I've got a customer for a dual-head desktop screwdriving robot: a firm that rents equipment to electricity-meter repair shops. They'd take 200 a year. Each head serves its own station, so the operator can load one while the other runs. The job is a meter base 110 x 162 mm and 40 mm high, with parts on it standing up to 28 mm higher. Its steel M3 and M4 screws have No. 1 cross recesses and sit in the 40 mm high rim, at least 15 mm from the tall parts. They already stand in the work, so we don't feed any. We tighten them to anything from 0.5 to 1.8 N m, or take them out and collect them where the operator can empty them without tools. Sister meters of the same length are 100 to 130 mm wide and have to fit without new parts. Other jobs weigh up to 8 kg a station.

The bit has to land within 0.5 mm of the screw's middle, and a 300 mm move between screws should take 0.6 s at most. Bits are ordinary ISO 1173 E 6.3 ones, changed without tools. It has to fit a bench space 1,200 wide and 850 deep, under a shelf at 800 mm, cords not counted, and weigh no more than 120 kg. Repair shops have 230 V single phase, and we may draw 700 W. They also have air at 5 to 7 bar in 8 mm tube.

Rented machines get knocked about. People will lean on it, and sooner or later someone will run it into its end stops at full speed. Neither may break anything. One emergency stop must cut drives and air, and the heads mustn't sink. We're a small machine builder: tooling that only pays off at thousands a year is out, and two fitters put each one together with hand tools.

**Design reasoning**

**What the meter and the shop ask for**

The tallest part on the meter is 68 mm above its seat, and the screws lie around its 40 mm rim. A head must therefore rise well clear of the rim and come down onto it with force to spare. The hardest screw needs 1.8 N m. The heaviest table carries 8 kg plus the push of the bit, about 150 N in all. The move target sets the acceleration: at 800 mm/s, 300 mm in 0.6 s needs at least 3.6 m/s².

**Tables move in Y, heads in X and Z**

A travelling bridge would carry both heads over fixed work. It would also tie their Y positions together, so one head would wait while the other seats a screw. It would move about 29 kg, where a loaded table moves about 10 kg (both estimates). So the bridge stands still and each station gets a table with 400 mm of travel. The 276 mm fixture plate then sweeps 676 mm, inside the 696 mm base.

Each head has 300 mm of X travel, from 75 to 375 mm off the middle. That covers the nest on its table and, further out, a box for removed screws. A post in the middle of the beam stops both heads, so they can't collide. The price is that neither can help at the other's table.

The electrics could go in a cabinet beside the machine, but only 145 mm of the 1,200 mm width is left. They go under the deck, where the 800 mm height has room.

**A frame that stays under 120 kg**

A 20 mm steel bed of 884 x 696 mm would weigh 97 kg alone. Instead, two extruded side rails carry three cross bars and an 8 mm aluminium deck, with a 4 mm steel floor below for the electrics. Uprights, beam, Y bodies and Z bodies are also extrusions, sawn to length and then milled for rail seats and openings. Two uprights of 495 mm use about 200 m of section a year, which a simple die can carry. Flat panels are laser-cut, carriages are milled from 6061, and chucks and nozzles are turned. Dowels set the uprights and beam, so the fitters don't align the frame by eye.

**Belts for X and Y, a screw for Z**

A ball screw of 20 mm lead would have to turn at 2,400 rpm for 800 mm/s, where a stepper has little torque left. A 20-tooth belt pulley moves 60 mm a turn and needs 800 rpm.

- **X:** half of the motor's 1.2 N m on a 9.55 mm pitch radius gives about 60 N. The head weighs about 9.0 kg, so it ramps at 6.7 m/s². Both heads share two 15 mm rails.
- **Y:** half of 1.9 N m gives about 95 N after losses. Ten kilograms at 9 m/s² takes 90 N. The same ramp pulls 8 kg of work off its blocks with 72 N, and the clamp's two 10 mm pistons hold 78 N at 5 bar. That is too little in hand, so the controller ramps Y at 5 m/s², where the work pulls with 40 N.
- **Z:** about 4.7 kg hangs here, or 46 N. A belt's 60 N would leave only 14 N for acceleration. A 20 mm lead ball screw gives 160 N after losses. Its motor hangs behind the body and has a power-off brake. That brake acts through a belt, and a head would sink if the belt broke. So a second brake of 0.4 N m sits on the screw's foot, under the module, and holds 126 N by itself.

**A driver that floats**

A rigid driver could put the Z motor's 320 N peak on a screw head. So motor and gearbox ride on their own short rail with 25 mm of working travel, pressed down by two springs. The floating head weighs about 31 N. The springs have 0.57 N/mm each and 10 mm of preload, which adds 11 N; 25 mm of travel adds 28 N more. The bit therefore presses with 42 to 71 N, and a screw being backed out simply lifts the head.

The 400 W servo is rated at 1.27 N m, so coupled directly it would need its peak torque for every 1.8 N m screw. A 3:1 planetary gearbox brings it to 3.8 N m, or 3.5 N m after losses, at 1,000 rpm. The controller sets the amplifier's torque limit and slows the spindle to 60 rpm before the head seats.

The bit runs in a bronze bush in a 22 mm nozzle and stands 18 mm out of it. At 11 mm radius the nozzle passes tall parts 15 mm from the screw. To change a bit, the nozzle tip unscrews by hand and a sprung sleeve frees the latch ball.

**Getting the old screws off the bit**

A ring magnet in the nozzle holds a steel screw on the bit. The head carries it to the box, where two air-driven jaws close under its head. The bit lifts away, the jaws open, and the screw falls through a 26 mm hole into a drawer that pulls out by hand.

**A nest for several meters**

Acetal blocks locate the work on a laminate plate. The inner pair slides on nuts in slots, which gives openings from about 90 to 146 mm. An air cylinder pushes the work against the rear blocks.

**Hands, crashes and the stop button**

Each Y module is only 32 mm high under a fixed cover. The saddle passes under the cover's skirts and rises outside them. Nylon tapes on the saddle lie 0.5 mm under the cover and carry it when someone leans there.

Polyurethane buffers end every main axis. A head at 0.8 m/s brings 2.9 J, and its motor keeps pushing with 115 N. At an estimated 106 N/mm, the buffer gives 8.5 mm.

The stop button's two contacts feed a safety relay with two contactors in series. These cut the 48 V of the steppers and the mains of the servo amplifiers, the brakes close and the air is dumped. A restart needs a reset button.

**Cables, assembly and service**

Head cables rise inside the uprights, cross behind the beam's web and reach each head through a 45 x 20 mm drag chain of 52 mm radius. The fitters build base, electrics and deck first, then the Y modules and screw boxes, the bridge with its covers, the Z modules and the drivers. Controller, drives, supplies and valves sit on one carrier, which draws out to the front once the button rail is off. The switchgear comes out to the rear.

**Check against the brief**

- **Size:** to be tested with the guards. Without them it is 1,055 mm wide over gauge and touch panel, 760 mm deep from stop button to mains connector, and 682 mm high, or 706 mm with a driver pushed in 25 mm at the top.
- **Mass:** to be tested. The pieces add up to roughly 105 kg, before guards.
- **Reach:** met. The tip travels from 315 to 215 mm above the bench. The meter's rim lies at 236 mm and its tallest part at 264 mm.
- **Meters 100 to 130 mm wide:** met, as the nest opens from about 90 to 146 mm.
- **8 kg a station:** to be tested. Drive and clamp hold on paper, the clamp with 95 % in hand at 5 bar.
- **Torque 0.5 to 1.8 N m:** the drive has 3.5 N m; accuracy at the low end is to be tested.
- **300 mm in 0.6 s:** to be tested. The working gives 0.49 s in X and 0.54 s in Y.
- **Within 0.5 mm:** to be tested. The nest has 0.6 mm of side play, so the work can sit 0.3 mm off if the screw positions are taught at mid-play. Play in bush and chuck adds about 0.06 mm at the tip, which leaves 0.14 mm for the axes.
- **Taking out and collecting M3 and M4 screws:** to be tested, above all the magnet's hold on an M4 screw.
- **Bit change and emptying without tools:** met. The pendant lies before the right drawer and is lifted away first.
- **Loading one station while the other runs:** not met yet. Each station has its own drives, but guarding is so far left to the site.
- **230 V, 700 W:** to be tested. That is 3 A through a 10 A inlet. Supplies and spindle motors are rated at 1,550 W together, so the draw over a full cycle has still to be added up.
- **Air at 5 to 7 bar in 8 mm tube:** to be tested. The fittings suit, and with 5 bar at the wall the clamp can spare 2.4 bar for losses.
- **Leaning and end stops:** not met yet. In X, other parts touch after about 9.5 mm, so the buffer has only 1 mm in hand, and its maker must confirm the stiffness. In Y, stopping 8 kg from 0.8 m/s within the 25 mm buffers takes at least 102 N against the clamp's 78 N, so the work needs a fixed stop in front. The Y covers' free span, up to about 460 mm, is still to be worked out for leaning.
- **Emergency stop:** not met yet. The heads hold on paper, with 126 N at each screw against 46 N, but a belt that breaks at work lets its head run down until the stop is pressed. A sensor on each Z screw must close the brake once screw and motor disagree. Dumped air also releases the clamps, so a piloted check valve with a hand release must keep each one shut. Each clamp's control valve has two coils and stays as last switched, or a stop during loading could close the clamp on a finger.
- **200 a year:** not shown yet. No piece needs a mould or a casting die, but nine extruded sections need dies, and the two Z ones run to only 89 m each a year. Dies and smallest orders have to be priced.
- **Two fitters with hand tools:** to be tested. Dowels, press nuts, bit bushes and the lower bearing of each Z screw need a hand press.

Two more weak spots stay open. Each Z slide rides on one miniature block, which sees 71 N at about 130 mm, or 9 N m, less what the head's weight takes off; its tilt must be worked out against the 0.14 mm. No depth sensor is fitted, so a screw that stands proud shows only as too few turns; the customer must say if that will do, or each head gets a depth probe. The third is worse: the machine has no guard of its own, and each site would have to assess that before hands go near a running head. Each station needs a screen with a door that stays locked until its head and table stand still, then keeps their drives off, all within the bench space and the last 15 kg.

The model below has neither these guards nor the clamps' check valves, the Z screws' sensors or the fixed stops in front of the work, and it can't be released without them. For the guards, the screens, doors and locks are still to be worked out, with a standstill signal and a cut-off for each station, as both stations share the two contactors. For the check valves, it is a type for the clamps' M5 ports, its pilot tube and a release within the operator's reach.

design.py (build123d, millimetres) builds the pieces and their assembly, and ends with product, the parts list, where each made piece names the folder of its shop programs. Part 1 of 5:

FILE: design.py
"""Dual-head desktop screwdriving robot: a fixed bridge with two X-Z heads over two Y tables."""

import math
from collections import defaultdict
from contextlib import contextmanager

from build123d import *


UP, DOWN, RIGHT, LEFT, AFT, FORE = (0, 0, 1), (0, 0, -1), (1, 0, 0), (-1, 0, 0), (0, 1, 0), (0, -1, 0)
SIDES = (-1, 1)  # left, right
CUT = Mode.SUBTRACT

# Metric screws
PITCH = {2.5: 0.45, 3: 0.5, 4: 0.7, 5: 0.8, 6: 1, 8: 1.25}
CLEARANCE = {2.5: 2.9, 3: 3.4, 4: 4.5, 5: 5.5, 6: 6.6, 8: 9}
COUNTERBORE = {3: 6.5, 4: 8, 5: 9.5}
CAP_HEAD = {2.5: (4.5, 2), 3: (5.5, 2.5), 4: (7, 3), 5: (8.5, 4), 6: (10, 5)}  # ISO 4762: across, key
PAN_HEAD = {2.9: (5.5, 2.4), 3: (5.6, 2.4), 4: (8, 3.1)}  # ISO 7045: across, high
SUNK_HEAD = 2.24  # ISO 10642: across, in diameters
WASHER_M4 = (9, 4.3, 0.8)  # ISO 7089
SHEET, BEND_R = 1.5, 1.5
EDGE_BREAK = 0.3  # on the cut edges of panels, covers and uprights that a hand meets
LEAD_IN, RING_PRESS = 0.5, 0.005  # chamfer of a seat; interference of a bearing's inner ring, k5
FRAME_DOWEL, SMALL_DOWEL, DOWEL_FIT = (5, 14, 8), (3, 10, 6), 0.02  # ISO 2338: across, long, pressed in; tight in one piece, free in the other
CLINCH = {3: (4.2, 6.3, 1.5), 6: (8.7, 11, 4)}  # press nuts: hole, across, high

# Base
BASE_Z, BASE_H, BASE_HALF, BASE_D = 28, 112, 442, 696
DECK_Z = BASE_Z + BASE_H
FRONT_D, FRONT_WALL = 60, 3
FRONT_HALF = BASE_HALF - SHEET
SLOPE_Y, SLOPE_Z, KICK_Y, KICK_Z = 37, 72, 16, 35
FRONT_OUTLINE = [(FRONT_D, 0), (FRONT_D, BASE_H), (SLOPE_Y, BASE_H), (0, SLOPE_Z), (0, KICK_Z), (KICK_Y, KICK_Z), (KICK_Y, 0)]
SLOPE_OUT = Vector(0, SLOPE_Z - BASE_H, SLOPE_Y).normalized()
FRONT_PORTS = [(43.5, 107), (5.5, 69.5), (5.5, 40), (21.5, 5)]  # y, z
CORNER_PORTS = [(53, 72), (53, 32)]
CORNER_W, CORNER_D, CORNER_Z = 15, 14, (3.5, 88)
BUTTON_XS, BUTTON_D, STOP_X, STOP_D = (-166, -100, -50, 0, 50, 100, 166), 19, 380, 22  # IEC 60947-5-1 panel hole 22.3
REAR_T = 2
SIDE_L, SIDE_W, SIDE_WALL = BASE_D - FRONT_D - REAR_T, 27, 4
SIDE_GROOVE, SIDE_LINES = (9, 8), (11, 89)
LEDGE_W, LEDGE_Z, LEDGE_T, FLANGE_W, FLANGE_T = 47, 84, 6, 57, 6
SIDE_PORTS = [(-7, 81.5), (-7, 8.5)]  # x, z
SWITCH_AT, SWITCH_CUT = (68, 39), (30, 22)  # y, z on the right side rail
DSUB_AT, DSUB_CUT, DSUB_SCREWS = (120, 47), (19.6, 11.4), 25  # D-sub 9
GX_AT, GX_D = (452, 32), 16  # GX16
AIR_HOLE_AT, AIR_HOLE_D, AIR_TUBE_D = (244, 22), 12, 8
DUCT_D, DUCT_Z = 32, 42
BAR_W, BAR_H, BAR_HALF, BAR_YS, BAR_SCREW_X = 30, 20, 414, (115, 320, 590), 404
DECK_T, DECK_GAP = 8, 0.25
Y_X, BOX_X = 166, 337  # middles of the Y modules and the screw boxes
DECK_SCREWS = [*[(Y_X, y) for y in BAR_YS], (BOX_X, BAR_YS[1])]
DECK_VALVES, UNIONS, UNION_D = [(77, 626), (85, 642)], [(400, 642), (400, 662)], 10
FLOOR_T, FLOOR_HALF = 4, 428  # thick enough for M4 threads
FLOOR_Z = BASE_Z + FLANGE_T + FLOOR_T
FOOT_X, FOOT_YS, FOOT_D, FLOOR_SCREW_YS = 402, (150, 660), 40, (75, 300, 480)
FAN_XS, FAN_Z, FAN_SIZE, FAN_HOLES = (-270, 270), 57, 80, 71.5
INLET_AT, INLET_CUT, INLET_SCREWS = (-360, 60), (27.5, 32), 40  # IEC 60320 C14
BREAKER_AT = (360, 60)  # in the rear panel
VENTS, VENT_PITCH, VENT, VENT_Y = 12, 10, (50, 4), 92  # air comes in before the amplifiers and leaves by the fans
REGULATOR_AT, REGULATOR_NECK = (-480, 272, 139), 30
BRACKET_T = 3
REGULATOR_BRACKET_W, REGULATOR_SCREWS = 54, [(-20, -17), (20, -17)]

# Electrics: middle, and screws about it
BOARD_AT, BOARD_SIZE, BOARD_T, STANDOFF_H = (0, 205), (260, 150), 1.6, 12
CARRIER_T, CARRIER_W, CARRIER_Y, CARRIER_TONGUE, CARRIER_GRIP = 6, 690, (118, 596), 224, (100, 25)
CARRIER_SCREWS = [(s * x, y) for s in SIDES for x, y in ((90, 70), (320, 586))]
BOARD_Z = CARRIER_T + STANDOFF_H
BOARD_SCREWS = [(x, y) for x in (-124, 0, 124) for y in (-69, 69)]
AXES = ("x1", "z1", "y1", "y2", "z2", "x2")
BOARD_PORTS = {**{"Drive " + axis: (x, 63) for axis, x in zip(AXES, (-90, -60, -30, 30, 60, 90))}, **{"Home " + axis: (-96 + 14 * k, -63) for k, axis in enumerate(AXES)},
               "Buttons": (22, -63), "Safety": (62, -63), "Pendant": (82, -63), "Touch panel": (104, -63),
               "Supply": (-121, 48), "Fans": (-121, 28), "Servo 1": (-121, -4), "Options 1": (-121, -44),
               "Servo 2": (121, 44), "Valves": (121, 9), "Brake 1": (121, -14), "Brake 2": (121, -25), "Options 2": (121, -44)}
BUS_GUARD = (7.5, 11.25)  # TVS array from the middle of a servo port: inward, along
STEP_DRIVES, STEP_DRIVE_SCREWS = [(x, 405) for x in (-250, -150, -50, 50, 150, 250)], [(0, -56), (0, 56)]
AMPLIFIERS, AMPLIFIER_SCREWS = [(-260, 210), (260, 210)], [(0, -84), (0, 84)]
MOTOR_SUPPLY, MOTOR_SUPPLY_AT, MOTOR_SUPPLY_SCREWS = (225, 124, 41), (-150, 532), [(x, y) for x in (-75, 75) for y in (-25, 25)]
LOGIC_SUPPLY, LOGIC_SUPPLY_AT, LOGIC_SUPPLY_SCREWS = (159, 97, 30), (60, 532), [(-39, 0), (39, 0)]
FILTER_AT, FILTER_SCREWS = (-345, 628), [(-30, 0), (30, 0)]
DIN_AT, DIN_L, DIN_SCREWS = (0, 640), 240, [(-112, 0), (112, 0)]
DIN_UNITS = {"Safety relay": -78, "Contactor-1": -33, "Contactor-2": 7, "Terminals": 65}
MANIFOLD_AT, MANIFOLD_L, MANIFOLD_SCREWS = (250, 525), 186, [(-87, 0), (87, 0)]
STATIONS = ("dump", "pressure", "clamp 1", "clamp 2", "gripper 1", "gripper 2", "vacuum 1", "vacuum 2")
EARTH_AT, EARTH_BAR_AT, EARTH_BAR, EARTH_BAR_SCREWS, EARTH_WAYS = (-270, 612), (280, 635), (124, 9, 9), [(-56, 0), (56, 0)], [8 * (k - 5.5) for k in range(12)]
BOND_REAR, BOND_FRONT, BOND_RAIL_Y, BOND_DECK, BOND_UPRIGHT_Z, BOND_BEAM_X, BOND_HEAD = (212, 50), (320, 46), 660, (355, 680), 100, 290, (30, 70)
TAG_L, LOOP_D, LOOP_T, LOOP_REACH = 14, 20, 1.2, 19

# Guides: rail height, hole pitch, screw, counterbore, its depth; block top, gap, width, length, steel length, hole square, thread depth
RAIL_W = 15
RAIL_15 = dict(high=12.5, pitch=60, screw=4, head=7.5, sink=5.3, top=24, gap=4.5, wide=34, long=57, steel=40, holes=26, deep=6)
RAIL_MINI = dict(high=10, pitch=40, screw=3, head=6, sink=4.5, top=16, gap=4, wide=32, long=59, steel=43, holes=25, deep=4)
SHOULDER_H, SEAT_STOCK = 3.5, 0.5  # each rail lies against a shoulder, which is milled together with its seat
BUFFER, LONG_BUFFER, SHORT_BUFFER = ((15, long, 4, 6) for long in (25, 30, 20))  # across, long, stud, its length

# Belt drive of X and Y, from the motor's flange: x toward the idler, z along the shaft
STEPPER, STEPPER_HOLES, STEPPER_PILOT, STEPPER_SHAFT = 57, 47.14, 38.1, 8  # NEMA 23
STEPPER_L, STEPPER_FLANGE = {"X": 68, "Y": 88, "Z": 94}, 5
TEETH, BELT_PITCH, BELT_W, BELT_BACK = 20, 3, 9, 1.2  # HTD 3M
PULLEY_HUB_D, PULLEY_SLIT, PULLEY_SCREW = 22, 0.6, (-7.2, -3.5)
PULLEY_R, PULLEY_FLANGE_D, PULLEY_HUB, PULLEY_W = 9.17, 23, 7.5, 12.8
BELT_Z, BED_T, SLIDER_Z = 16, 5, 21
CLAMP_X, CLAMP_BACK, CLAMP_LOW, CLAMP_PLATE_T, CLAMP_GROOVES = (-13, 28), 3, 5.5, 3, 13
CLAMP_SCREW_XS, CLAMP_SCREW_Z, CLAMP_MOUNTS, BELT_SQUEEZE = (-3, 18), 8.4, (-8, 8), 0.15
CLAMP_HEEL = PULLEY_R + BELT_BACK - BELT_SQUEEZE
TENSION_X, TENSION_W, TENSION_T, TENSION_SLOTS = (-10, 8), 40, 3, [(-3, s * 15.5) for s in SIDES]
AXLE_RELIEF, Z_MOTOR_BORE = 14, 40  # both leave room to tension the belt
IDLER_SLEEVE, IDLER_SHIM_T = (6.8, 5.1), 1  # spacer and shim touch the inner rings only
RETURN_RUN, RETURN_RELIEF = (-15.5, -6.5), 1.5  # kept free for the belt's other run, at whichever flange it lies
HOME_SCREWS, HOME_H = 19, 12
FLAG_T, FLAG_W, FLAG_H, FLAG_FOOT, FLAG_SCREWS = 1, 14, 11, 11, [(-3.5, 7), (3.5, 7)]

# Y modules and tables
Y_W, Y_H = 120, 32
Y_L = BASE_D - FRONT_D - 2 * SHEET
Y_START = FRONT_D + SHEET
Y_SKIRT, Y_COVER_T = 13, 2.5
Y_BODY_PORT, Y_COVER_PORT = (46, 5), (55.5, 27.5)
Y_RAIL_X, Y_RAIL_L, Y_RAIL_Y = 33, 490, 375
Y_MOTOR_Y, Y_IDLER_Y, Y_STROKE = 660, 80, 400
Y_SCREWS = [(s * 19, y) for s in SIDES for y in (170, 420, 615)]
Y_STOP, Y_STOP_WALL, Y_STOP_FOOT, Y_STOP_SCREWS = (14, 28, 23), 10, 7.5, (14.5, 23.5)
Y_HOME, Y_HOME_HOLE, Y_HOME_HOLE_D = (-18, 120), (-33, 95), 7
SADDLE_W, SADDLE_L, SADDLE_LOW, SADDLE_TOP, SADDLE_RISER, SADDLE_WING, SADDLE_T = 148, 120, 11, 36, 11, 7, 7.5
SADDLE_LUG_X, SADDLE_LUG_L, SADDLE_LUG_Z, SLIDE_TAPE = (30, 40.5), 8, 16, (15, 116, 0.5)
Y_STOP_REACH = (Y_STROKE + SADDLE_L) / 2 + BUFFER[1]
TABLE_PLATE_Y, TABLE_PLATE_T = (-60, 83), 8
RISER_SCREWS = [(s * 68.5, y) for s in SIDES for y in (-45, 45)]
TABLE_YS = {-1: 371, 1: 352}
TABLE_Z = DECK_Z + SADDLE_TOP + TABLE_PLATE_T
FIXTURE_X, FIXTURE_Y, FIXTURE_T = (-97, 81), (-175, 101), 12  # about the saddle's middle, on the right table
FIXTURE_SCREWS, FIXTURE_SLOT_XS, FIXTURE_SLOT_L = [(s * 32, y) for s in SIDES for y in (-5, 62)], (-49, 31), 40
LOCATOR, LOCATOR_SCREWS, LOCATOR_LEAD, LOCATOR_LEAD_ANGLE = (50, 12, 21), (-15, 15), 3, 30
LOCATOR_YS, LOCATOR_OUTER, LOCATOR_INNER, LOCATOR_REAR_XS, LOCATOR_REAR_Y = (-33, 62), 75, -47.6, (-35, 42), 95
LOCATOR_SLOT_X, LOCATOR_SLOT_L = -55, 70
NUT_SLOT, SLOT_NUT = (8.5, 4), (16, 8, 3)  # under each slot, it guides the sliding nuts
CYLINDER, CYLINDER_AT, CYLINDER_STROKE = (42, 58, 17), (11, -160), 10
CYLINDER_SCREWS = [(-17, 32), (17, 32)]
CYLINDER_SLOTS, CYLINDER_SLOT_Y = (-17, 0, 17), (-164, -36)
PAD, PAD_Y, PAD_SEAT, PAD_SCREWS = (60, 10, 21), 71, 6, [(-12, 9), (12, 9)]
WORK, WORK_AT = (110, 162, 40), (14, -73)
CLAMPED = WORK_AT[1] - CYLINDER_AT[1] - PAD_Y - PAD[1]  # the pad meets the work well before the stroke ends
Y_CHAIN = dict(wide=17, high=15, radius=30, link=20, wall=3, bar=0.44)
Y_CHAIN_X, Y_CHAIN_END, Y_CHAIN_BEND = 55, 612, {-1: 182, 1: 172}
Y_BRACKET_SCREWS, Y_BRACKET_Y = (-91, -81), 93

# Bridge
UPRIGHT_W, UPRIGHT_D, UPRIGHT_Y, UPRIGHT_L = 38, 112, 532, 495
UPRIGHT_WEB, UPRIGHT_BOX, UPRIGHT_GROOVES = 6, 26, (25, 87)
UPRIGHT_BOLTS = [(y, z) for y in (34, 78) for z in (24, 64)]
UPRIGHT_DOWELS = [(y, 81.5) for y in (13, 99)]
UPRIGHT_COVER_W, UPRIGHT_COVER_SCREWS = 80, [(y, z) for y in (21, 91) for z in (25, 130, 290, 470)]
UPRIGHT_PORT_X, UPRIGHT_CAP_YS = 33.5, (10, 102)
BEAM_Y, BEAM_Z, BEAM_H = 572, 471, 104  # rear face of the web, middle, height
BEAM_FRONT, BEAM_REAR, BEAM_WALL, BEAM_SEAT = -26, UPRIGHT_Y + UPRIGHT_D - SHEET - BEAM_Y, 3, -7
BEAM_PORTS, BEAM_DOWELS, BEAM_LIP = [(y, s * 43) for y in (-0.5, 40) for s in SIDES], [(40, s * 34.5) for s in SIDES], 2
BEAM_DUCT, BEAM_DUCTS, DUCT_R = (26, 18), [(19.5, s * 38.5) for s in SIDES], 5
BEAM_REAR_SCREWS = [(x, s * 45) for x in (-420, -140, 140, 420) for s in SIDES]
X_RAIL_Z, X_RAIL_L, X_MOTOR_X, X_IDLER_X = 31.5, 828, 410, 22
HEAD_X, X_INNER, X_STROKE = 189, 75, 300
X_HOME, X_HOME_HOLE = (428.5, -42.8), (432, -32.8)
X_FLAG_X, X_FLAG_W, X_FLAG_H, X_FLAG_SCREWS = 43, 28, 15.5, [(-11, 7), (-4.5, 7)]
COVER_L, COVER_H, COVER_D, COVER_CROWN, COVER_WALL, COVER_SCREW_Z = 960, 79, 9, 3, 2.5, 20.5
POST_W, POST_FOOT, POST_HEAD, POST_SCREW_Z = 16, 38, 54, 12
CARRIAGE_W, CARRIAGE_T, HORN_L, HORN_W, HORN_Z = 84, 8, 19, 16, 40.5
HORN_SCREWS = [(sx * 34, sz * 45.5) for sx in SIDES for sz in SIDES]
X_CHAIN = dict(wide=45, high=20, radius=52, link=28, wall=4, bar=0.9)  # its outer bars close it like lids
X_CHAIN_Y, X_CHAIN_END, X_CHAIN_BEND, X_CHAIN_SCREWS = 618, 318, 121, (-15, 15)
X_CHAIN_LEAD = 16  # the moving end stands so far outboard, and keeps a straight link at the inner end of travel
ENTRY_X, ENTRY, ENTRY_HOLE, ENTRY_SCREWS = 380, (70, 48), (-14, 26, 32), [(x, y) for x in (12, 26) for y in (-15, 15)]
PANEL_BOX, PANEL_BOX_AT, PANEL_HOLE_AT, PANEL_HOLE_D = (35, 160, 106), (597, 390), (16, -68), 14
PANEL_BOX_SCREWS = [(y, z) for y in (-56, 38) for z in (-30, 30)]
TOUCH, TOUCH_CUT, TOUCH_SCREWS = (6, 142, 96), (124, 78), [(y, z) for y in (-66, 66) for z in (-43, 43)]

# Z module, from the foot of its body's rear face
Z_Y, Z_Z, Z_W, Z_L, Z_D, Z_WALL, Z_BACK, Z_LIP = 514, 399, 84, 222, 46, 3, 8, 37
Z_COVER_W, Z_COVER_Y, Z_COVER_RETURN, Z_PLATE_T, Z_STROKE = 59, -67, 17, 10, 100
Z_BODY_PORTS, Z_COVER_PORTS = [(s * 24, -4) for s in SIDES], [(s * 25.5, -63) for s in SIDES]
Z_DOWELS = [(s * 35, -4) for s in SIDES]
Z_RAIL_L, Z_RAIL_Z, Z_BLOCK_Z = 180, 115, 170.5
SCREW_Y, SCREW_D, SCREW_LEAD, Z_MOTOR_Y = -43, 12, 20, 32
NUT_D, NUT_L, NUT_FLANGE, NUT_CIRCLE = 24, 30, (40, 30, 10), 32
THRUST_BEARING, FOOT_BEARING, IDLER_BEARING = (10, 26, 8), (6, 13, 5), (5, 11, 10)  # 7000, 686, a pair of 685
HOUSING, HOUSING_SCREWS = (44, 34, 19), [(sx * 17, sy * 11) for sx in SIDES for sy in SIDES]
HOUSING_GAP, THRUST_PILOT = 0.2, 2  # the outer rings stand proud of the housing, and centre it in the top plate
BRAKE, BRAKE_SEAT, BRAKE_SCREWS = (42, 31), 3.5, [(sx * 11.5, sy * 11.5) for sx in SIDES for sy in SIDES]  # across, high; under the foot plate
BRAKE_HUB, BRAKE_HUB_Z, BRAKE_SHAFT = (12, 36, -32.5), -12, (5, -47.5)  # hub: across, long, height of its set screw; shaft: across, end
Z_BRAKE_HOLE, FOOT_HOLE = (34, 205), (22, -17)  # for the brake's lead, clear of the carriage and the mounting screws
Z_BELT_Z = Z_L + 17
Z_CARRIAGE_Z, EAR_X, EAR_Y, EAR_SCREWS = (122, 190), (31, 43), (-68, -48), [(s * 37, z) for s in SIDES for z in (130, 180)]
Z_HOME, Z_HOME_HOLE = (-24, 182), (-34, 205)
Z_BUFFERS = [(s * 30.5, -35) for s in SIDES]  # a pair on each end plate meets the carriage, beside bearing housing and ball nut
KEYHOLE_D = 9.5
FOOT_NOTCH, FOOT_NOTCHES = (8, 4), [(s * 44, y) for s in SIDES for y in (-10, -38)]  # across, high
HOOD_T, HOOD_H, HOOD_REAR, HOOD_FRONT, HOOD_HALF, HOOD_FACET = 1.2, 61, 78, -68, 43.5, 13
HOOD_SCREW_YS = (-29, 53)
X_BRACKET_SCREWS = [(s * 10, 69) for s in SIDES]
VACUUM_X, VACUUM_D = 69, 19

# Head, from the spindle's axis at the top of the shelf
SPINDLE_Y, SHELF_Z, FLOAT_STROKE = 367, 490, 25
SLIDE_Y, SLIDE_T, SLIDE_W, SLIDE_NECK, SLIDE_Z = 69, 10, 86, 42, (-121, 31, 99)
FLOAT_RAIL_L, FLOAT_RAIL_Z, FLOAT_BLOCK_Z = 160, -25, -54
FLOAT_Y, FLOAT_W, FLOAT_LOW, FLOAT_SCREWS = (35, 45), 40, -97, [(s * 12, 40) for s in SIDES]
FLOAT_DOWELS = [(s * 5, 40) for s in SIDES]
SHELF_W, SHELF_Y, SHELF_T, SHELF_NOTCH = 62, (-31, 66), 10, (18, 55)
ROD_D, ROD_L, RODS = 6, 100, [(s * 17, 58) for s in SIDES]
SPRING_D, SPRING_WIRE, SPRING_L, SPRING_FREE, SPRING_COILS = 9.5, 0.9, 87, 97, 18
SPRING_BLOCK, SPRING_BLOCK_SCREWS, WASHER = (48, 19, 10), (-7, 7), (14, 3)
ARM_T, ARM_RING, ARM_NECK = 6, 24, 16
SERVO, SERVO_PILOT, SERVO_CIRCLE, SERVO_SHAFT, SERVO_Z, SERVO_L, GEAR_RATIO = 60, 50, 70, 14, 78, 113, 3  # 60 mm servo flange
SHAFT_END, HUB_SCREW = -25, (-11, -3.5, 64)
CHUCK_D, CHUCK_NECK, CHUCK_NOSE, CHUCK_Z, CHUCK_SCREW_ZS = 20, 15, 12, (-4, -39, -43, -47, -73), (-13, -21)
BIT_HEX, BIT_D, BIT_L, BIT_TOP, BIT_HEX_L = 6.35, 4, 120, -55, 28  # ISO 1173 E 6.3
THRUST_PIN_D, BALL_D, BALL_Z = 8, 3.5, BIT_TOP - 9.5
BALL_LIP_D, BALL_SEAT_DEEP, DRILL_POINT = 3.1, 2.45, 118  # the ball's hole is drilled short, so that a lip keeps it out of the socket
RING_D, RING_H, SLEEVE_H, SLEEVE_LIFT = 18, 5, 10, 5
GRIP_GROOVE, GRIP_GROOVE_ZS = (17.2, 0.9), (2.5, 5, 7.5)  # root diameter, width
CHUCK_STEP, CLIP_Z, CLIP_RECESS, BALL_RECESS = 13.5, -71.8, (15.5, 2), (13.7, 5.5)
CHUCK_SPRING_D, CHUCK_SPRING_WIRE, CHUCK_SPRING_L, CHUCK_SPRING_FREE = 16, 0.8, 11, 18
NOZZLE_D, NOZZLE_SPIGOT, NOZZLE_THREAD, NOZZLE_Z = 22, 14, 18, (-92, -103, -125, -151, -157)
NOZZLE_NUT = (18, 5)
NOZZLE_BORE, BUSH, BUSH_Z, MAGNET = 8, (8, 4), -155, (12, 5, 16)  # the bit's hexagon passes the bore

# Screw boxes, from the middle of the front edge on the deck
BOX_Y, BOX_W, BOX_D, BOX_H, BOX_WALL = 286, 120, 180, 73, 8
BOX_BASE_D, BOX_BASE_T, LID_T, LID_SEAT, DROP_D = 250, 12, 10, 3.5, 26
BOX_FEET, BOX_FOOT_SEAT = [(s * 40, 228) for s in SIDES], 7.5
BOX_SIDE_SCREWS, BOX_REAR_SCREWS, LID_SCREW_YS = (25, 135), (-42, 42), (6, 80, 154)
DROP_Y = SPINDLE_Y - BOX_Y
GRIPPER, GRIPPER_Y, GRIPPER_SCREWS, JAW_STROKE = (32, 34, 22), 102, [(0, 8), (0, 20)], 4
JAW, JAW_Z, JAW_SCREW_YS, JAW_NOTCH = (12, 24, 9), 3, (-9, -3.5), 0.4
DRAWER_FRONT, TRAY, KNOB_Z = (103, 8, 72), (103, 164, 50), 40

# Pendant
PENDANT, PENDANT_AT, PENDANT_SPLIT, PENDANT_WALL, PENDANT_R = (134, 70, 25), (341, 146), 12, 2.5, 7
PENDANT_SCREWS = [(sx * 56, sy * 24) for sx in SIDES for sy in SIDES]
PENDANT_BOARD, CORD_SOCKET, KEYPAD_SOCKET = (124, 60), (32, 24), (0, -12)
KEYPAD, KEYPAD_TAIL_Y, WINDOW, WINDOW_Y = (116, 56), -20, (38, 24), 5
KEY, KEY_XS, KEY_YS = (13, 8), (-48, -32, 32, 48), (-17, -6, 5, 16)
CORD_D, CORD_HOLE_D, MAINS_PLUG_AT = 6, 8, (-600, 20)
CORD_GRIP_W, CORD_GRIP_Y, CORD_GRIP_D, BOARD_NOTCH = 10, (27.3, 31), 5.2, (33, 8)  # the shells squeeze the jacket; notch: y, radius


# ---------------------------------------------------------------- features


def span(size, middle=0):
    return middle - size / 2, middle + size / 2


def square(side, x=0, y=0):
    return [(x + sx * side / 2, y + sy * side / 2) for sx in SIDES for sy in SIDES]


def at_x(x, points):
    return [(x, y, z) for y, z in points]


def at_y(y, points):
    return [(x, y, z) for x, z in points]


def at_z(z, points, about=(0, 0)):
    return [(x + about[0], y + about[1], z) for x, y in points]


def facing(point, out, along=None):
    """A place whose z points out of a face."""
    return Plane(point, x_dir=along or (AFT if abs(Vector(out).X) > 0.9 else RIGHT), z_dir=out).location


def block(x, y, z, mode=Mode.ADD):
    """A box between the given limits."""
    with Locations((sum(x) / 2, sum(y) / 2, sum(z) / 2)):
        Box(abs(x[1] - x[0]), abs(y[1] - y[0]), abs(z[1] - z[0]), mode=mode)


def patch(x, y, radius=0, mode=Mode.ADD):
    """A rectangle of a sketch between the given limits."""
    with Locations((sum(x) / 2, sum(y) / 2)):
        if radius:
            RectangleRounded(abs(x[1] - x[0]), abs(y[1] - y[0]), radius, mode=mode)
        else:
            Rectangle(abs(x[1] - x[0]), abs(y[1] - y[0]), mode=mode)


def outline(points, mode=Mode.ADD):
    """A polygon of a sketch, whichever way round its corners are listed."""
    turn = sum(a[0] * b[1] - b[0] * a[1] for a, b in zip(points, [*points[1:], points[0]]))
    Polygon(*(points if turn > 0 else points[::-1]), align=None, mode=mode)


def both_halves(points):
    return [*points, *[(-x, y) for x, y in points[::-1]]]


def corners(sketch, points):
    return [min(sketch.vertices(), key=lambda v: math.dist((v.X, v.Y), p)) for p in points]


def bosses(points, out, d, high):
    with Locations(*[facing(p, out) for p in points]):
        Cylinder(d / 2, high, align=(Align.CENTER, Align.CENTER, Align.MIN))


def drilled(points, out, d, deep):
    with Locations(*[facing(p, out) for p in points]):
        Cylinder(d / 2, deep, align=(Align.CENTER, Align.CENTER, Align.MAX), mode=CUT)


def coned(points, out, d, mouth):
    """A 90 degree cone from the mouth down to the hole."""
    with Locations(*[facing(p, out) for p in points]):
        Cone(d / 2, mouth / 2, (mouth - d) / 2, align=(Align.CENTER, Align.CENTER, Align.MAX), mode=CUT)


def tapped(points, out, m, deep):
    """Blind threads, with the tap drill three pitches deeper."""
    drilled(points, out, m, deep)
    drilled(points, out, m - PITCH[m], deep + 3 * PITCH[m])


def counterbored(points, out, m, through, seat):
    drilled(points, out, CLEARANCE[m], through)
    drilled(points, out, COUNTERBORE[m], seat)


def countersunk(points, out, m, through):
    drilled(points, out, CLEARANCE[m], through)
    coned(points, out, CLEARANCE[m], SUNK_HEAD * m)


def seat(points, out, d, deep):
    """A bore with a lead-in."""
    drilled(points, out, d, deep)
    coned(points, out, d, d + 2 * LEAD_IN)


def dowel_seats(points, out, dowel):
    """Blind and reamed tight."""
    d, _, deep = dowel
    drilled(points, out, d - DOWEL_FIT, deep + 1)
    coned(points, out, d - DOWEL_FIT, d + 0.6)


def dowel_holes(points, out, dowel, through):
    """Reamed to slip over the dowel."""
    drilled(points, out, dowel[0] + DOWEL_FIT, through)
    coned(points, out, dowel[0] + DOWEL_FIT, dowel[0] + 0.6)


def turned(profile, mode=Mode.ADD):
    """Revolves an outline of (diameter, z) about z."""
    with BuildSketch(Plane.XZ) as half:
        outline([(d / 2, z) for d, z in profile])
    revolve(half.sketch, Axis.Z, mode=mode)


def hexagon(across, z, high, mode=Mode.ADD, turn=0):
    with BuildSketch(Plane.XY.offset(z)) as flats:
        RegularPolygon(across / 2, 6, major_radius=False, rotation=turn)
    extrude(flats.sketch, high, mode=mode)


def window(plane, u, v, deep, radius=0):
    """A rectangular cut, both ways from the plane."""
    with BuildSketch(plane) as opening:
        patch(u, v, radius)
    extrude(opening.sketch, deep, both=True, mode=CUT)


def folded(plane, inside, thick, reach, radius=BEND_R):
    """A bent strip. Its inner face runs anticlockwise through the corners; it extends over reach along the plane's normal."""
    ways = [(Vector(b) - Vector(a)).normalized() for a, b in zip(inside, inside[1:])]
    normals = [Vector(w.Y, -w.X) for w in ways]
    pairs = zip([normals[0], *normals], [*normals, normals[-1]])
    outside = [tuple(Vector(p) + (a + b) * (thick / (1 + a.dot(b))))[:2] for p, (a, b) in zip(inside, pairs)]
    with BuildSketch(plane.offset(reach[0])) as strip:
        outline([*outside, *inside[::-1]])
        fillet(corners(strip, outside[1:-1]), radius + thick)
        fillet(corners(strip, inside[1:-1]), radius)
    extrude(strip.sketch, reach[1] - reach[0])


def rail_holes(rail, length, middle=0):
    count = int((length - 12) // rail["pitch"]) + 1
    return [middle + (k - (count - 1) / 2) * rail["pitch"] for k in range(count)]


def on_slope(x):
    return x, SLOPE_Y / 2, (SLOPE_Z + BASE_H) / 2


SERVO_SCREWS, NUT_SCREWS = (square(circle * math.cos(math.radians(45))) for circle in (SERVO_CIRCLE, NUT_CIRCLE))


# ---------------------------------------------------------------- base


def front_rail_section():
    with BuildSketch() as section:
        outline(FRONT_OUTLINE)
        offset(amount=-FRONT_WALL, kind=Kind.INTERSECTION, mode=CUT)
        patch((FRONT_D - 2 * FRONT_WALL, FRONT_D), (FRONT_WALL, BASE_H - FRONT_WALL), mode=CUT)  # open to the rear
        for y, z in FRONT_PORTS:
            patch(span(7, y), span(7, z), 1)
    return section.sketch


def make_front_rail():
    with BuildPart() as rail:
        extrude(Plane.YZ * front_rail_section(), FRONT_HALF, both=True)
        drilled([on_slope(x) for x in BUTTON_XS], SLOPE_OUT, BUTTON_D + 0.5, FRONT_WALL)
        drilled([on_slope(STOP_X)], SLOPE_OUT, STOP_D + 0.5, FRONT_WALL)
        drilled(at_z(0, [BOND_FRONT]), DOWN, CLEARANCE[4], FRONT_WALL)
        for s in SIDES:
            tapped(at_x(s * FRONT_HALF, FRONT_PORTS), (s, 0, 0), 3, 8)
    return rail.part


def make_end_cap():
    with BuildPart() as cap:
        with BuildSketch(Plane.YZ) as blank:
            outline(FRONT_OUTLINE)
            fillet(blank.vertices(), 1)
        extrude(amount=SHEET)
        drilled(at_x(SHEET, FRONT_PORTS), RIGHT, CLEARANCE[3], SHEET)
        drilled(at_x(SHEET, CORNER_PORTS), RIGHT, CLEARANCE[4], SHEET)
    return cap.part


def corner_block(side):
    """Ties the end cap to the side rail"""
    with BuildPart() as corner:
        block((-SHEET - CORNER_W, -SHEET), (-CORNER_D, 0), CORNER_Z)
        drilled(at_y(-CORNER_D, SIDE_PORTS), FORE, CLEARANCE[4], CORNER_D)
        drilled([(-SHEET, y - FRONT_D, z) for y, z in CORNER_PORTS], RIGHT, 4, CORNER_W)
        if side < 0:
            mirror(about=Plane.YZ, mode=Mode.REPLACE)
    return corner.part


def make_left_corner_block():
    return corner_block(-1)


def make_right_corner_block():
    return corner_block(1)


def side_rail_section():
    with BuildSketch() as section:
        patch((-SIDE_WALL, 0), (0, BASE_H))
        patch((-SIDE_W, 0), (LEDGE_Z, BASE_H))
        patch((-LEDGE_W, 0), (LEDGE_Z - LEDGE_T, LEDGE_Z))
        patch((-FLANGE_W, 0), (0, FLANGE_T))
        patch((SIDE_WALL - SIDE_W, -SIDE_WALL), (LEDGE_Z + 2, BASE_H - SIDE_GROOVE[1] - SIDE_WALL), 2, CUT)
        for x, z in SIDE_PORTS:
            patch(span(9, x), span(9, z), 1)
        patch(span(SIDE_GROOVE[0], -SIDE_W / 2), (BASE_H - SIDE_GROOVE[1], BASE_H), mode=CUT)
        for z in SIDE_LINES:
            patch((-1, 0), span(2, z), mode=CUT)
    return section.sketch


def side_rail(side):
    with BuildPart() as rail:
        extrude(Plane.XZ * side_rail_section(), -SIDE_L)
        tapped(at_y(0, SIDE_PORTS), FORE, 4, 12)
        tapped(at_y(SIDE_L, SIDE_PORTS), AFT, 4, 12)
        drilled([(BAR_SCREW_X - BASE_HALF, y - FRONT_D, LEDGE_Z) for y in BAR_YS], UP, 5, LEDGE_T)
        drilled([(BAR_SCREW_X - BASE_HALF, BOND_RAIL_Y - FRONT_D, LEDGE_Z)], UP, 4, LEDGE_T)
        drilled([(FOOT_X - BASE_HALF, y - FRONT_D, 0) for y in FLOOR_SCREW_YS], DOWN, CLEARANCE[4], FLANGE_T)
        drilled([(FOOT_X - BASE_HALF, y - FRONT_D, 0) for y in FOOT_YS], DOWN, CLEARANCE[8], FLANGE_T)
        drilled([(0, UPRIGHT_Y - FRONT_D + y, z) for y, z in UPRIGHT_BOLTS], RIGHT, CLINCH[6][0], SIDE_WALL)
        dowel_seats([(0, UPRIGHT_Y - FRONT_D + y, z) for y, z in UPRIGHT_DOWELS], RIGHT, FRAME_DOWEL)
        drilled([(0, UPRIGHT_Y - FRONT_D + UPRIGHT_D / 2, DUCT_Z)], RIGHT, DUCT_D, SIDE_WALL)
        if side > 0:
            for (y, z), (long, high) in ((SWITCH_AT, SWITCH_CUT), (DSUB_AT, DSUB_CUT)):
                window(Plane.YZ, span(long, y), span(high, z), SIDE_WALL, 2)
            drilled([(0, y, DSUB_AT[1]) for y in span(DSUB_SCREWS, DSUB_AT[0])], RIGHT, 3, SIDE_WALL)
            drilled(at_x(0, [GX_AT]), RIGHT, GX_D + 0.5, SIDE_WALL)
        else:
            drilled(at_x(0, [AIR_HOLE_AT]), RIGHT, AIR_HOLE_D, SIDE_WALL)
            drilled([(0, REGULATOR_AT[1] - FRONT_D + y, REGULATOR_AT[2] - BASE_Z + z) for y, z in REGULATOR_SCREWS], RIGHT, 4, SIDE_WALL)
            mirror(about=Plane.YZ, mode=Mode.REPLACE)
    return rail.part


def make_left_side_rail():
    return side_rail(-1)


def make_right_side_rail():
    return side_rail(1)


def make_floor():
    """Carries the electrics"""
    with BuildPart() as floor:
        with BuildSketch():
            patch(span(2 * FLOOR_HALF), (FRONT_D + 0.5, BASE_D - REAR_T - 0.5), 2)
            with Locations(*[(x, VENT_Y) for x, _ in AMPLIFIERS]), GridLocations(VENT_PITCH, 0, VENTS, 1):
                SlotOverall(*VENT, rotation=90, mode=CUT)
        extrude(amount=-FLOOR_T)
        drilled([(s * FOOT_X, y, 0) for s in SIDES for y in FOOT_YS], UP, CLEARANCE[8], FLOOR_T)
        drilled([*[(s * FOOT_X, y, 0) for s in SIDES for y in FLOOR_SCREW_YS], *at_z(0, [EARTH_AT, *CARRIER_SCREWS])], UP, 4, FLOOR_T)
        for middle, pattern, m in ((FILTER_AT, FILTER_SCREWS, 3), (DIN_AT, DIN_SCREWS, 4), (EARTH_BAR_AT, EARTH_BAR_SCREWS, 4)):
            drilled(at_z(0, pattern, middle), UP, m, FLOOR_T)
    return floor.part


def make_board_carrier():
    """Draws out to the front with controller, drives, supplies and valves, once the button rail is off; deck and axes stay"""
    with BuildPart() as carrier:
        with BuildSketch() as blank:
            patch(span(CARRIER_W), CARRIER_Y)
            patch(span(CARRIER_TONGUE), (FRONT_D + 2, CARRIER_Y[0]))
            fillet(blank.vertices(), 4)
            with Locations((0, VENT_Y)):
                SlotOverall(*CARRIER_GRIP, mode=CUT)
        extrude(amount=CARRIER_T)
        countersunk([*at_z(0, BOARD_SCREWS, BOARD_AT), *at_z(0, LOGIC_SUPPLY_SCREWS, LOGIC_SUPPLY_AT)], DOWN, 3, CARRIER_T)
        countersunk(at_z(0, MOTOR_SUPPLY_SCREWS, MOTOR_SUPPLY_AT), DOWN, 4, CARRIER_T)
        drilled(at_z(0, CARRIER_SCREWS), DOWN, CLEARANCE[4], CARRIER_T)
        for middles, pattern, m in ((STEP_DRIVES, STEP_DRIVE_SCREWS, 3), (AMPLIFIERS, AMPLIFIER_SCREWS, 4), ([MANIFOLD_AT], MANIFOLD_SCREWS, 4)):
            drilled([p for middle in middles for p in at_z(0, pattern, middle)], DOWN, m, CARRIER_T)
    return carrier.part


def make_rear_panel():
    """With the fans, the mains inlet and the breaker"""
    with BuildPart() as panel:
        with BuildSketch(Plane.XZ):
            patch(span(2 * BASE_HALF), (0, BASE_H), 1)
            patch(span(INLET_CUT[0], INLET_AT[0]), span(INLET_CUT[1], INLET_AT[1]), 1, CUT)
            patch(span(SWITCH_CUT[0], BREAKER_AT[0]), span(SWITCH_CUT[1], BREAKER_AT[1]), 2, CUT)
            with Locations(*[(x, FAN_Z) for x in FAN_XS]), GridLocations(VENT[1] + 3, 0, 9, 1):
                SlotOverall(*VENT, rotation=90, mode=CUT)
        extrude(amount=REAR_T)
        drilled([(s * (BASE_HALF + x), 0, z) for s in SIDES for x, z in SIDE_PORTS], AFT, CLEARANCE[4], REAR_T)
        drilled(at_y(0, [BOND_REAR, *[p for x in FAN_XS for p in square(FAN_HOLES, x, FAN_Z)]]), AFT, CLEARANCE[4], REAR_T)
        drilled([(x, 0, INLET_AT[1]) for x in span(INLET_SCREWS, INLET_AT[0])], AFT, CLEARANCE[3], REAR_T)
    return panel.part


def make_cross_bar():
    """Carries the deck"""
    with BuildPart() as bar:
        block(span(2 * BAR_HALF), span(BAR_W), (0, BAR_H))
        counterbored([(s * BAR_SCREW_X, 0, BAR_H) for s in SIDES], UP, 5, BAR_H, 6)
        drilled([(s * x, 0, BAR_H) for s in SIDES for x in sorted({x for x, _ in DECK_SCREWS})], UP, 5, BAR_H)
    return bar.part


def deck_panel(side):
    with BuildPart() as deck:
        with BuildSketch():
            patch((DECK_GAP, BASE_HALF - SIDE_W - DECK_GAP), (FRONT_D + DECK_GAP, BASE_D - REAR_T - DECK_GAP))
            patch(span(STEPPER + 5, Y_X), (Y_MOTOR_Y - 37, BASE_D + 4), 4, CUT)  # for the Y motor
        extrude(amount=-DECK_T)
        countersunk(at_z(0, DECK_SCREWS), UP, 5, DECK_T)
        drilled(at_z(0, Y_SCREWS, (Y_X, 0)), UP, 4, DECK_T)
        drilled([(Y_X + side * Y_HOME_HOLE[0], Y_HOME_HOLE[1], 0)], UP, Y_HOME_HOLE_D, DECK_T)
        drilled([*at_z(0, BOX_FEET, (BOX_X, BOX_Y)), *at_z(0, DECK_VALVES)], UP, 5, DECK_T)
        drilled(at_z(0, UNIONS), UP, UNION_D, DECK_T)
        drilled([(Y_CHAIN_X, Y_CHAIN_END, 0)], UP, 3, DECK_T)
        tapped(at_z(-DECK_T, [BOND_DECK]), DOWN, 3, 4.8)
        if side < 0:
            mirror(about=Plane.YZ, mode=Mode.REPLACE)
    return deck.part


def make_left_deck_panel():
    return deck_panel(-1)


def make_right_deck_panel():
    return deck_panel(1)


def make_regulator_bracket():
    wall = -BASE_HALF - REGULATOR_AT[0]
    with BuildPart() as bracket:
        folded(Plane.XZ, [(wall - BRACKET_T, -24), (wall - BRACKET_T, 0), (-21, 0)], BRACKET_T, span(REGULATOR_BRACKET_W), BRACKET_T)
        drilled([(0, 0, BRACKET_T)], UP, REGULATOR_NECK + 0.5, BRACKET_T)
        drilled(at_x(wall, REGULATOR_SCREWS), RIGHT, CLEARANCE[4], BRACKET_T)
    return bracket.part


# ---------------------------------------------------------------- belt drives


def make_belt_clamp():
    """Its grooves take six teeth of each belt end; the plate is drawn down on its heel."""
    with BuildPart() as clamp:
        block(CLAMP_X, (-CLAMP_BACK, PULLEY_R), (CLAMP_LOW, SLIDER_Z))
        block(CLAMP_X, (0, CLAMP_HEEL), (CLAMP_LOW, BELT_Z - BELT_W / 2 - 0.3))
        with BuildSketch(Plane.XZ.offset(-PULLEY_R)):
            with Locations((sum(CLAMP_X) / 2, SLIDER_Z)), GridLocations(BELT_PITCH, 0, CLAMP_GROOVES, 1):
                SlotCenterToCenter(2 * (SLIDER_Z - BELT_Z) + BELT_W - 2, 1.8, rotation=90)
        extrude(amount=1.3, mode=CUT)
        drilled([(x, CLAMP_HEEL, CLAMP_SCREW_Z) for x in CLAMP_SCREW_XS], AFT, CLEARANCE[3], CLAMP_HEEL + CLAMP_BACK)
        tapped([(x, 0, SLIDER_Z) for x in CLAMP_MOUNTS], UP, 3, 8)
    return clamp.part


def make_clamp_plate():
    with BuildPart() as plate:
        with BuildSketch(Plane.XZ):
            patch(CLAMP_X, (CLAMP_LOW, SLIDER_Z - 0.4), 1)
        extrude(amount=-CLAMP_PLATE_T)
        drilled([(x, CLAMP_PLATE_T, CLAMP_SCREW_Z) for x in CLAMP_SCREW_XS], AFT, 3, CLAMP_PLATE_T)
    return plate.part


def make_tension_plate():
    with BuildPart() as plate:
        with BuildSketch():
            patch(TENSION_X, span(TENSION_W), 3)
            with Locations(*TENSION_SLOTS):
                SlotCenterToCenter(3.5, CLEARANCE[4], mode=CUT)
        extrude(amount=TENSION_T)
        drilled([(0, 0, TENSION_T)], UP, 5, TENSION_T)
    return plate.part


def home_flag(wide, high, screws):
    with BuildPart() as flag:
        folded(Plane.YZ, [(FLAG_T / 2, high), (FLAG_T / 2, FLAG_T), (FLAG_FOOT, FLAG_T)], FLAG_T, span(wide), FLAG_T)
        drilled(at_z(FLAG_T, screws), UP, CLEARANCE[3], FLAG_T)
    return flag.part


def make_home_flag():
    return home_flag(FLAG_W, FLAG_H, FLAG_SCREWS)


def make_x_flag():
    """Passes right through its switch; one pair of holes for each head."""
    return home_flag(X_FLAG_W, X_FLAG_H, both_halves(X_FLAG_SCREWS))


# ---------------------------------------------------------------- Y modules and tables


def y_body_section(stock=0):
    with BuildSketch() as section:
        patch(span(Y_W), (0, BED_T))
        for s in SIDES:
            patch(span(RAIL_W, s * Y_RAIL_X), (0, BED_T + stock))
            patch((s * (Y_RAIL_X + RAIL_W / 2 - stock), s * Y_W / 2), (0, BED_T + SHOULDER_H))
    return section.sketch


def make_y_body():
    def on_bed(points):
        return at_z(BED_T, points, (0, -Y_START))

    with BuildPart() as body:
        extrude(Plane.XZ * y_body_section(), -Y_L)
        for y, out in ((0, FORE), (Y_L, AFT)):
            tapped([(s * Y_BODY_PORT[0], y, Y_BODY_PORT[1]) for s in SIDES], out, 4, 10)
        drilled(on_bed([(s * Y_RAIL_X, y) for s in SIDES for y in rail_holes(RAIL_MINI, Y_RAIL_L, Y_RAIL_Y)]), UP, 3, BED_T)
        drilled(on_bed([(Y_HOME[0], y) for y in span(HOME_SCREWS, Y_HOME[1])]), UP, 3, BED_T)
        drilled(on_bed([*square(STEPPER_HOLES, 0, Y_MOTOR_Y), *[(v, Y_IDLER_Y - u) for u, v in TENSION_SLOTS]]), UP, 4, BED_T)
        drilled(on_bed([(s * Y_RAIL_X, Y_RAIL_Y + end * (Y_STOP_REACH + y)) for s in SIDES for end in SIDES for y in Y_STOP_SCREWS]), UP, 4, BED_T)
        drilled(on_bed([(0, Y_MOTOR_Y)]), UP, STEPPER_PILOT + 0.1, BED_T)
        drilled(on_bed([Y_HOME_HOLE]), UP, Y_HOME_HOLE_D, BED_T)
        drilled(on_bed([(0, y) for y in (Y_IDLER_Y, *BAR_YS)]), UP, AXLE_RELIEF, BED_T)  # also over the deck's screws
        countersunk(on_bed(Y_SCREWS), UP, 4, BED_T)
    return body.part


def y_cover_section():
    with BuildSketch() as section:
        patch(span(Y_W), (Y_H - Y_SKIRT, Y_H))
        fillet(section.vertices().group_by(Axis.Y)[-1], 1.5)
        patch(span(Y_W - 2 * Y_COVER_T), (0, Y_H - Y_COVER_T), mode=CUT)
        for s in SIDES:
            patch(span(6, s * Y_COVER_PORT[0]), span(6, Y_COVER_PORT[1]))
    return section.sketch

def make_y_cover():
    with BuildPart() as cover:
        extrude(Plane.XZ * y_cover_section(), -Y_L)
        for y, out in ((0, FORE), (Y_L, AFT)):
            tapped([(s * Y_COVER_PORT[0], y, Y_COVER_PORT[1]) for s in SIDES], out, 3, 8)
    return cover.part


def make_y_end_plate():
    with BuildPart() as plate:
        with BuildSketch(Plane.XZ):
            patch(span(Y_W), (0, Y_H), 1.5)
        extrude(amount=SHEET)
        for (x, z), m in ((Y_BODY_PORT, 4), (Y_COVER_PORT, 3)):
            drilled([(s * x, 0, z) for s in SIDES], AFT, CLEARANCE[m], SHEET)
    return plate.part


def make_y_stop_block():
    """Holds a buffer end-on to the saddle"""
    wide, long, high = Y_STOP
    with BuildPart() as stop:
        block(span(wide), (0, long), (0, Y_STOP_FOOT))
        block(span(wide), (0, Y_STOP_WALL), (0, high))
        drilled([(0, y, Y_STOP_FOOT) for y in Y_STOP_SCREWS], UP, CLEARANCE[4], Y_STOP_FOOT)
        drilled([(0, 0, SLIDER_Z - BED_T)], FORE, BUFFER[2], Y_STOP_WALL)
    return stop.part


Y_FLAG_Y = FLAG_W / 2 + 2 - SADDLE_L / 2


def make_saddle():
    """Sits on the blocks, dips under the cover's skirts and rises outside them."""
    edge, riser, shoulder = SADDLE_W / 2, SADDLE_W / 2 - SADDLE_RISER, Y_RAIL_X + RAIL_MINI["wide"] / 2 + 0.5
    wing, top = SADDLE_LOW + SADDLE_WING, SLIDER_Z + SADDLE_T
    with BuildPart() as saddle:
        with BuildSketch(Plane.XZ):
            outline(both_halves([(shoulder, SLIDER_Z), (shoulder, SADDLE_LOW), (edge, SADDLE_LOW), (edge, SADDLE_TOP), (riser, SADDLE_TOP), (riser, wing),
                                 (shoulder + 7, wing), (shoulder + 7, top - 5), (shoulder + 2, top - 5), (shoulder + 2, top)]))
        extrude(amount=SADDLE_L / 2, both=True)
        block(RETURN_RUN, span(SADDLE_L), (SLIDER_Z, SLIDER_Z + RETURN_RELIEF), CUT)
        for s in SIDES:
            for y in span(SADDLE_L - SADDLE_LUG_L):
                block([s * x for x in SADDLE_LUG_X], span(SADDLE_LUG_L, y), (SADDLE_LUG_Z, SLIDER_Z))  # faces for the buffers
        counterbored([p for s in SIDES for p in at_z(top, square(RAIL_MINI["holes"], s * Y_RAIL_X))], UP, 3, SADDLE_T, 3)
        counterbored([(0, y, top) for y in CLAMP_MOUNTS], UP, 3, SADDLE_T, 3)
        drilled([(Y_HOME[0] - v, Y_FLAG_Y + u, top) for u, v in FLAG_SCREWS], UP, 3, SADDLE_T)
        tapped(at_z(SADDLE_TOP, RISER_SCREWS), UP, 4, 10)
    return saddle.part


def make_table_plate():
    with BuildPart() as plate:
        with BuildSketch():
            patch(span(SADDLE_W), TABLE_PLATE_Y, 2)
        extrude(amount=-TABLE_PLATE_T)
        countersunk(at_z(0, RISER_SCREWS), UP, 4, TABLE_PLATE_T)
        drilled(at_z(0, FIXTURE_SCREWS), UP, 4, TABLE_PLATE_T)
    return plate.part


def fixture_plate(side):
    with BuildPart() as plate:
        with BuildSketch():
            patch(FIXTURE_X, FIXTURE_Y, 4)
        extrude(amount=FIXTURE_T)
        for wide, deep in ((CLEARANCE[3], FIXTURE_T), NUT_SLOT):
            with BuildSketch():
                with Locations(*[(LOCATOR_SLOT_X, y + v) for y in LOCATOR_YS for v in LOCATOR_SCREWS]):
                    SlotCenterToCenter(LOCATOR_SLOT_L, wide)
                with Locations(*[(CYLINDER_AT[0] + x, sum(CYLINDER_SLOT_Y) / 2) for x in CYLINDER_SLOTS]):
                    SlotCenterToCenter(CYLINDER_SLOT_Y[1] - CYLINDER_SLOT_Y[0], wide, rotation=90)
            extrude(amount=deep, mode=CUT)
        for wide, deep in ((CLEARANCE[4], FIXTURE_T), (WASHER_M4[0] + 0.5, FIXTURE_T / 2)):
            with BuildSketch(Plane.XY.offset(FIXTURE_T)):
                with Locations(*[(x, y) for x in FIXTURE_SLOT_XS for _, y in FIXTURE_SCREWS[:2]]):
                    SlotCenterToCenter(FIXTURE_SLOT_L, wide)
            extrude(amount=-deep, mode=CUT)
        fixed = [*[(LOCATOR_OUTER, y + v) for y in LOCATOR_YS for v in LOCATOR_SCREWS], *[(x + v, LOCATOR_REAR_Y) for x in LOCATOR_REAR_XS for v in LOCATOR_SCREWS]]
        drilled(at_z(FIXTURE_T, fixed), UP, 3, FIXTURE_T)
        drilled([(x, y, FIXTURE_T) for x in Y_BRACKET_SCREWS for y in (Y_BRACKET_Y, FIXTURE_Y[0] + 8)], UP, 3, FIXTURE_T)
        if side < 0:
            mirror(about=Plane.YZ, mode=Mode.REPLACE)
    return plate.part


def make_left_fixture_plate():
    return fixture_plate(-1)


def make_right_fixture_plate():
    return fixture_plate(1)


def make_locating_block():
    with BuildPart() as locator:
        with BuildSketch():
            RectangleRounded(*LOCATOR[:2], 2)
        extrude(amount=LOCATOR[2] - LOCATOR_LEAD)
        extrude(locator.faces().sort_by(Axis.Z)[-1], LOCATOR_LEAD, taper=LOCATOR_LEAD_ANGLE)  # leads the work in
        counterbored([(x, 0, LOCATOR[2]) for x in LOCATOR_SCREWS], UP, 3, LOCATOR[2], 7)
    return locator.part


def make_clamp_pad():
    with BuildPart() as pad:
        with BuildSketch(Plane.XZ):
            patch(span(PAD[0]), (1, 1 + PAD[2]), 2)
        extrude(amount=-PAD[1])
        counterbored(at_y(PAD[1], PAD_SCREWS), AFT, 3, PAD[1], PAD_SEAT)
    return pad.part


def make_y_chain_bracket():
    """Carries the chain's moving end beside the fixture"""
    chain = Y_CHAIN_X - Y_X
    with BuildPart() as bracket:
        with BuildSketch():
            patch((chain - 8, Y_BRACKET_SCREWS[1] + 6), span(16), 2)
        extrude(amount=-BRACKET_T)
        drilled([(x, 0, 0) for x in Y_BRACKET_SCREWS], UP, CLEARANCE[3], BRACKET_T)
        drilled([(chain, 0, 0)], UP, 3, BRACKET_T)
    return bracket.part


# ---------------------------------------------------------------- bridge


def upright_section():
    with BuildSketch() as section:
        patch((0, UPRIGHT_W), (0, UPRIGHT_D), 1)
        patch((UPRIGHT_WEB, UPRIGHT_W), (UPRIGHT_BOX, UPRIGHT_D - UPRIGHT_BOX), mode=CUT)  # cable duct
        patch((UPRIGHT_W - SHEET, UPRIGHT_W), span(UPRIGHT_COVER_W + 1, UPRIGHT_D / 2), mode=CUT)
        for y in (UPRIGHT_BOX / 2, UPRIGHT_D - UPRIGHT_BOX / 2):
            patch((UPRIGHT_WEB, UPRIGHT_PORT_X - 4.5), span(UPRIGHT_BOX - 8, y), 1, CUT)
        for y in UPRIGHT_GROOVES:
            patch((0, 2.5), span(4, y), mode=CUT)
    return section.sketch


def upright(side):
    beam_y, beam_z = BEAM_Y - UPRIGHT_Y, BEAM_Z - BASE_Z
    with BuildPart() as post:
        extrude(upright_section(), UPRIGHT_L)
        drilled(at_x(0, [*UPRIGHT_BOLTS, *[(beam_y + y, beam_z + z) for y, z in BEAM_PORTS]]), LEFT, CLEARANCE[6], UPRIGHT_WEB)
        drilled([(0, UPRIGHT_D / 2, DUCT_Z)], LEFT, DUCT_D, UPRIGHT_WEB)
        for y, z in BEAM_DUCTS:
            window(Plane.YZ, span(BEAM_DUCT[0], beam_y + y), span(BEAM_DUCT[1], beam_z + z), UPRIGHT_WEB, DUCT_R)
        dowel_holes(at_x(0, [*UPRIGHT_DOWELS, *[(beam_y + y, beam_z + z) for y, z in BEAM_DOWELS]]), LEFT, FRAME_DOWEL, UPRIGHT_WEB)
        drilled([(0, UPRIGHT_D / 2, BOND_UPRIGHT_Z)], LEFT, 4, UPRIGHT_WEB)
        tapped(at_x(UPRIGHT_W - SHEET, UPRIGHT_COVER_SCREWS), RIGHT, 3, 5.4)
        tapped([(UPRIGHT_PORT_X, y, UPRIGHT_L) for y in UPRIGHT_CAP_YS], UP, 3, 8)
        tapped([(UPRIGHT_PORT_X, 0, beam_z + s * COVER_SCREW_Z) for s in SIDES], FORE, 3, 8)
        if side > 0:
            drilled([(UPRIGHT_W, PANEL_BOX_AT[0] - UPRIGHT_Y + y, PANEL_BOX_AT[1] - BASE_Z + z) for y, z in PANEL_BOX_SCREWS], RIGHT, 4, 10)
        else:
            mirror(about=Plane.YZ, mode=Mode.REPLACE)
    return post.part


def make_left_upright():
    return upright(-1)


def make_right_upright():
    return upright(1)


def make_upright_cover():
    with BuildPart() as cover:
        with BuildSketch(Plane.YZ):
            patch(span(UPRIGHT_COVER_W), (0, UPRIGHT_L), 1)
        extrude(amount=SHEET)
        drilled([(SHEET, y - UPRIGHT_D / 2, z) for y, z in UPRIGHT_COVER_SCREWS], RIGHT, CLEARANCE[3], SHEET)
    return cover.part


def make_upright_cap():
    with BuildPart() as cap:
        with BuildSketch():
            patch((0, UPRIGHT_W), span(UPRIGHT_D), 1)
        extrude(amount=SHEET)
        drilled([(UPRIGHT_PORT_X, y - UPRIGHT_D / 2, SHEET) for y in UPRIGHT_CAP_YS], UP, CLEARANCE[3], SHEET)
    return cap.part


def beam_section(stock=0):
    """Rails and belts lie before the web, motors and cables behind it."""
    top = BEAM_H / 2
    with BuildSketch() as section:
        patch((-BED_T, 0), span(BEAM_H))
        for s in SIDES:
            patch((BEAM_FRONT, 0), (s * (top - BEAM_LIP), s * top), 0.8)
            patch((-BED_T, BEAM_REAR), (s * (top - BEAM_WALL), s * top), 1)
            patch((BEAM_SEAT, 0), span(22, s * X_RAIL_Z))
            patch((BEAM_SEAT - stock, 0), span(RAIL_W, s * X_RAIL_Z))
            patch((BEAM_SEAT - SHOULDER_H, 0), (s * (X_RAIL_Z + RAIL_W / 2 - stock), s * (top - 1)))
            patch((-BED_T, 5), (s * (top - 15), s * (top - 1)), 1)
            patch((BEAM_REAR - 5, BEAM_REAR), (s * (top - 12), s * (top - 1)))
        for s, (y, z) in zip(SIDES, BEAM_DOWELS):
            patch(span(12, y), (z - s * 4.5, s * (top - 1)), 1)
    return section.sketch
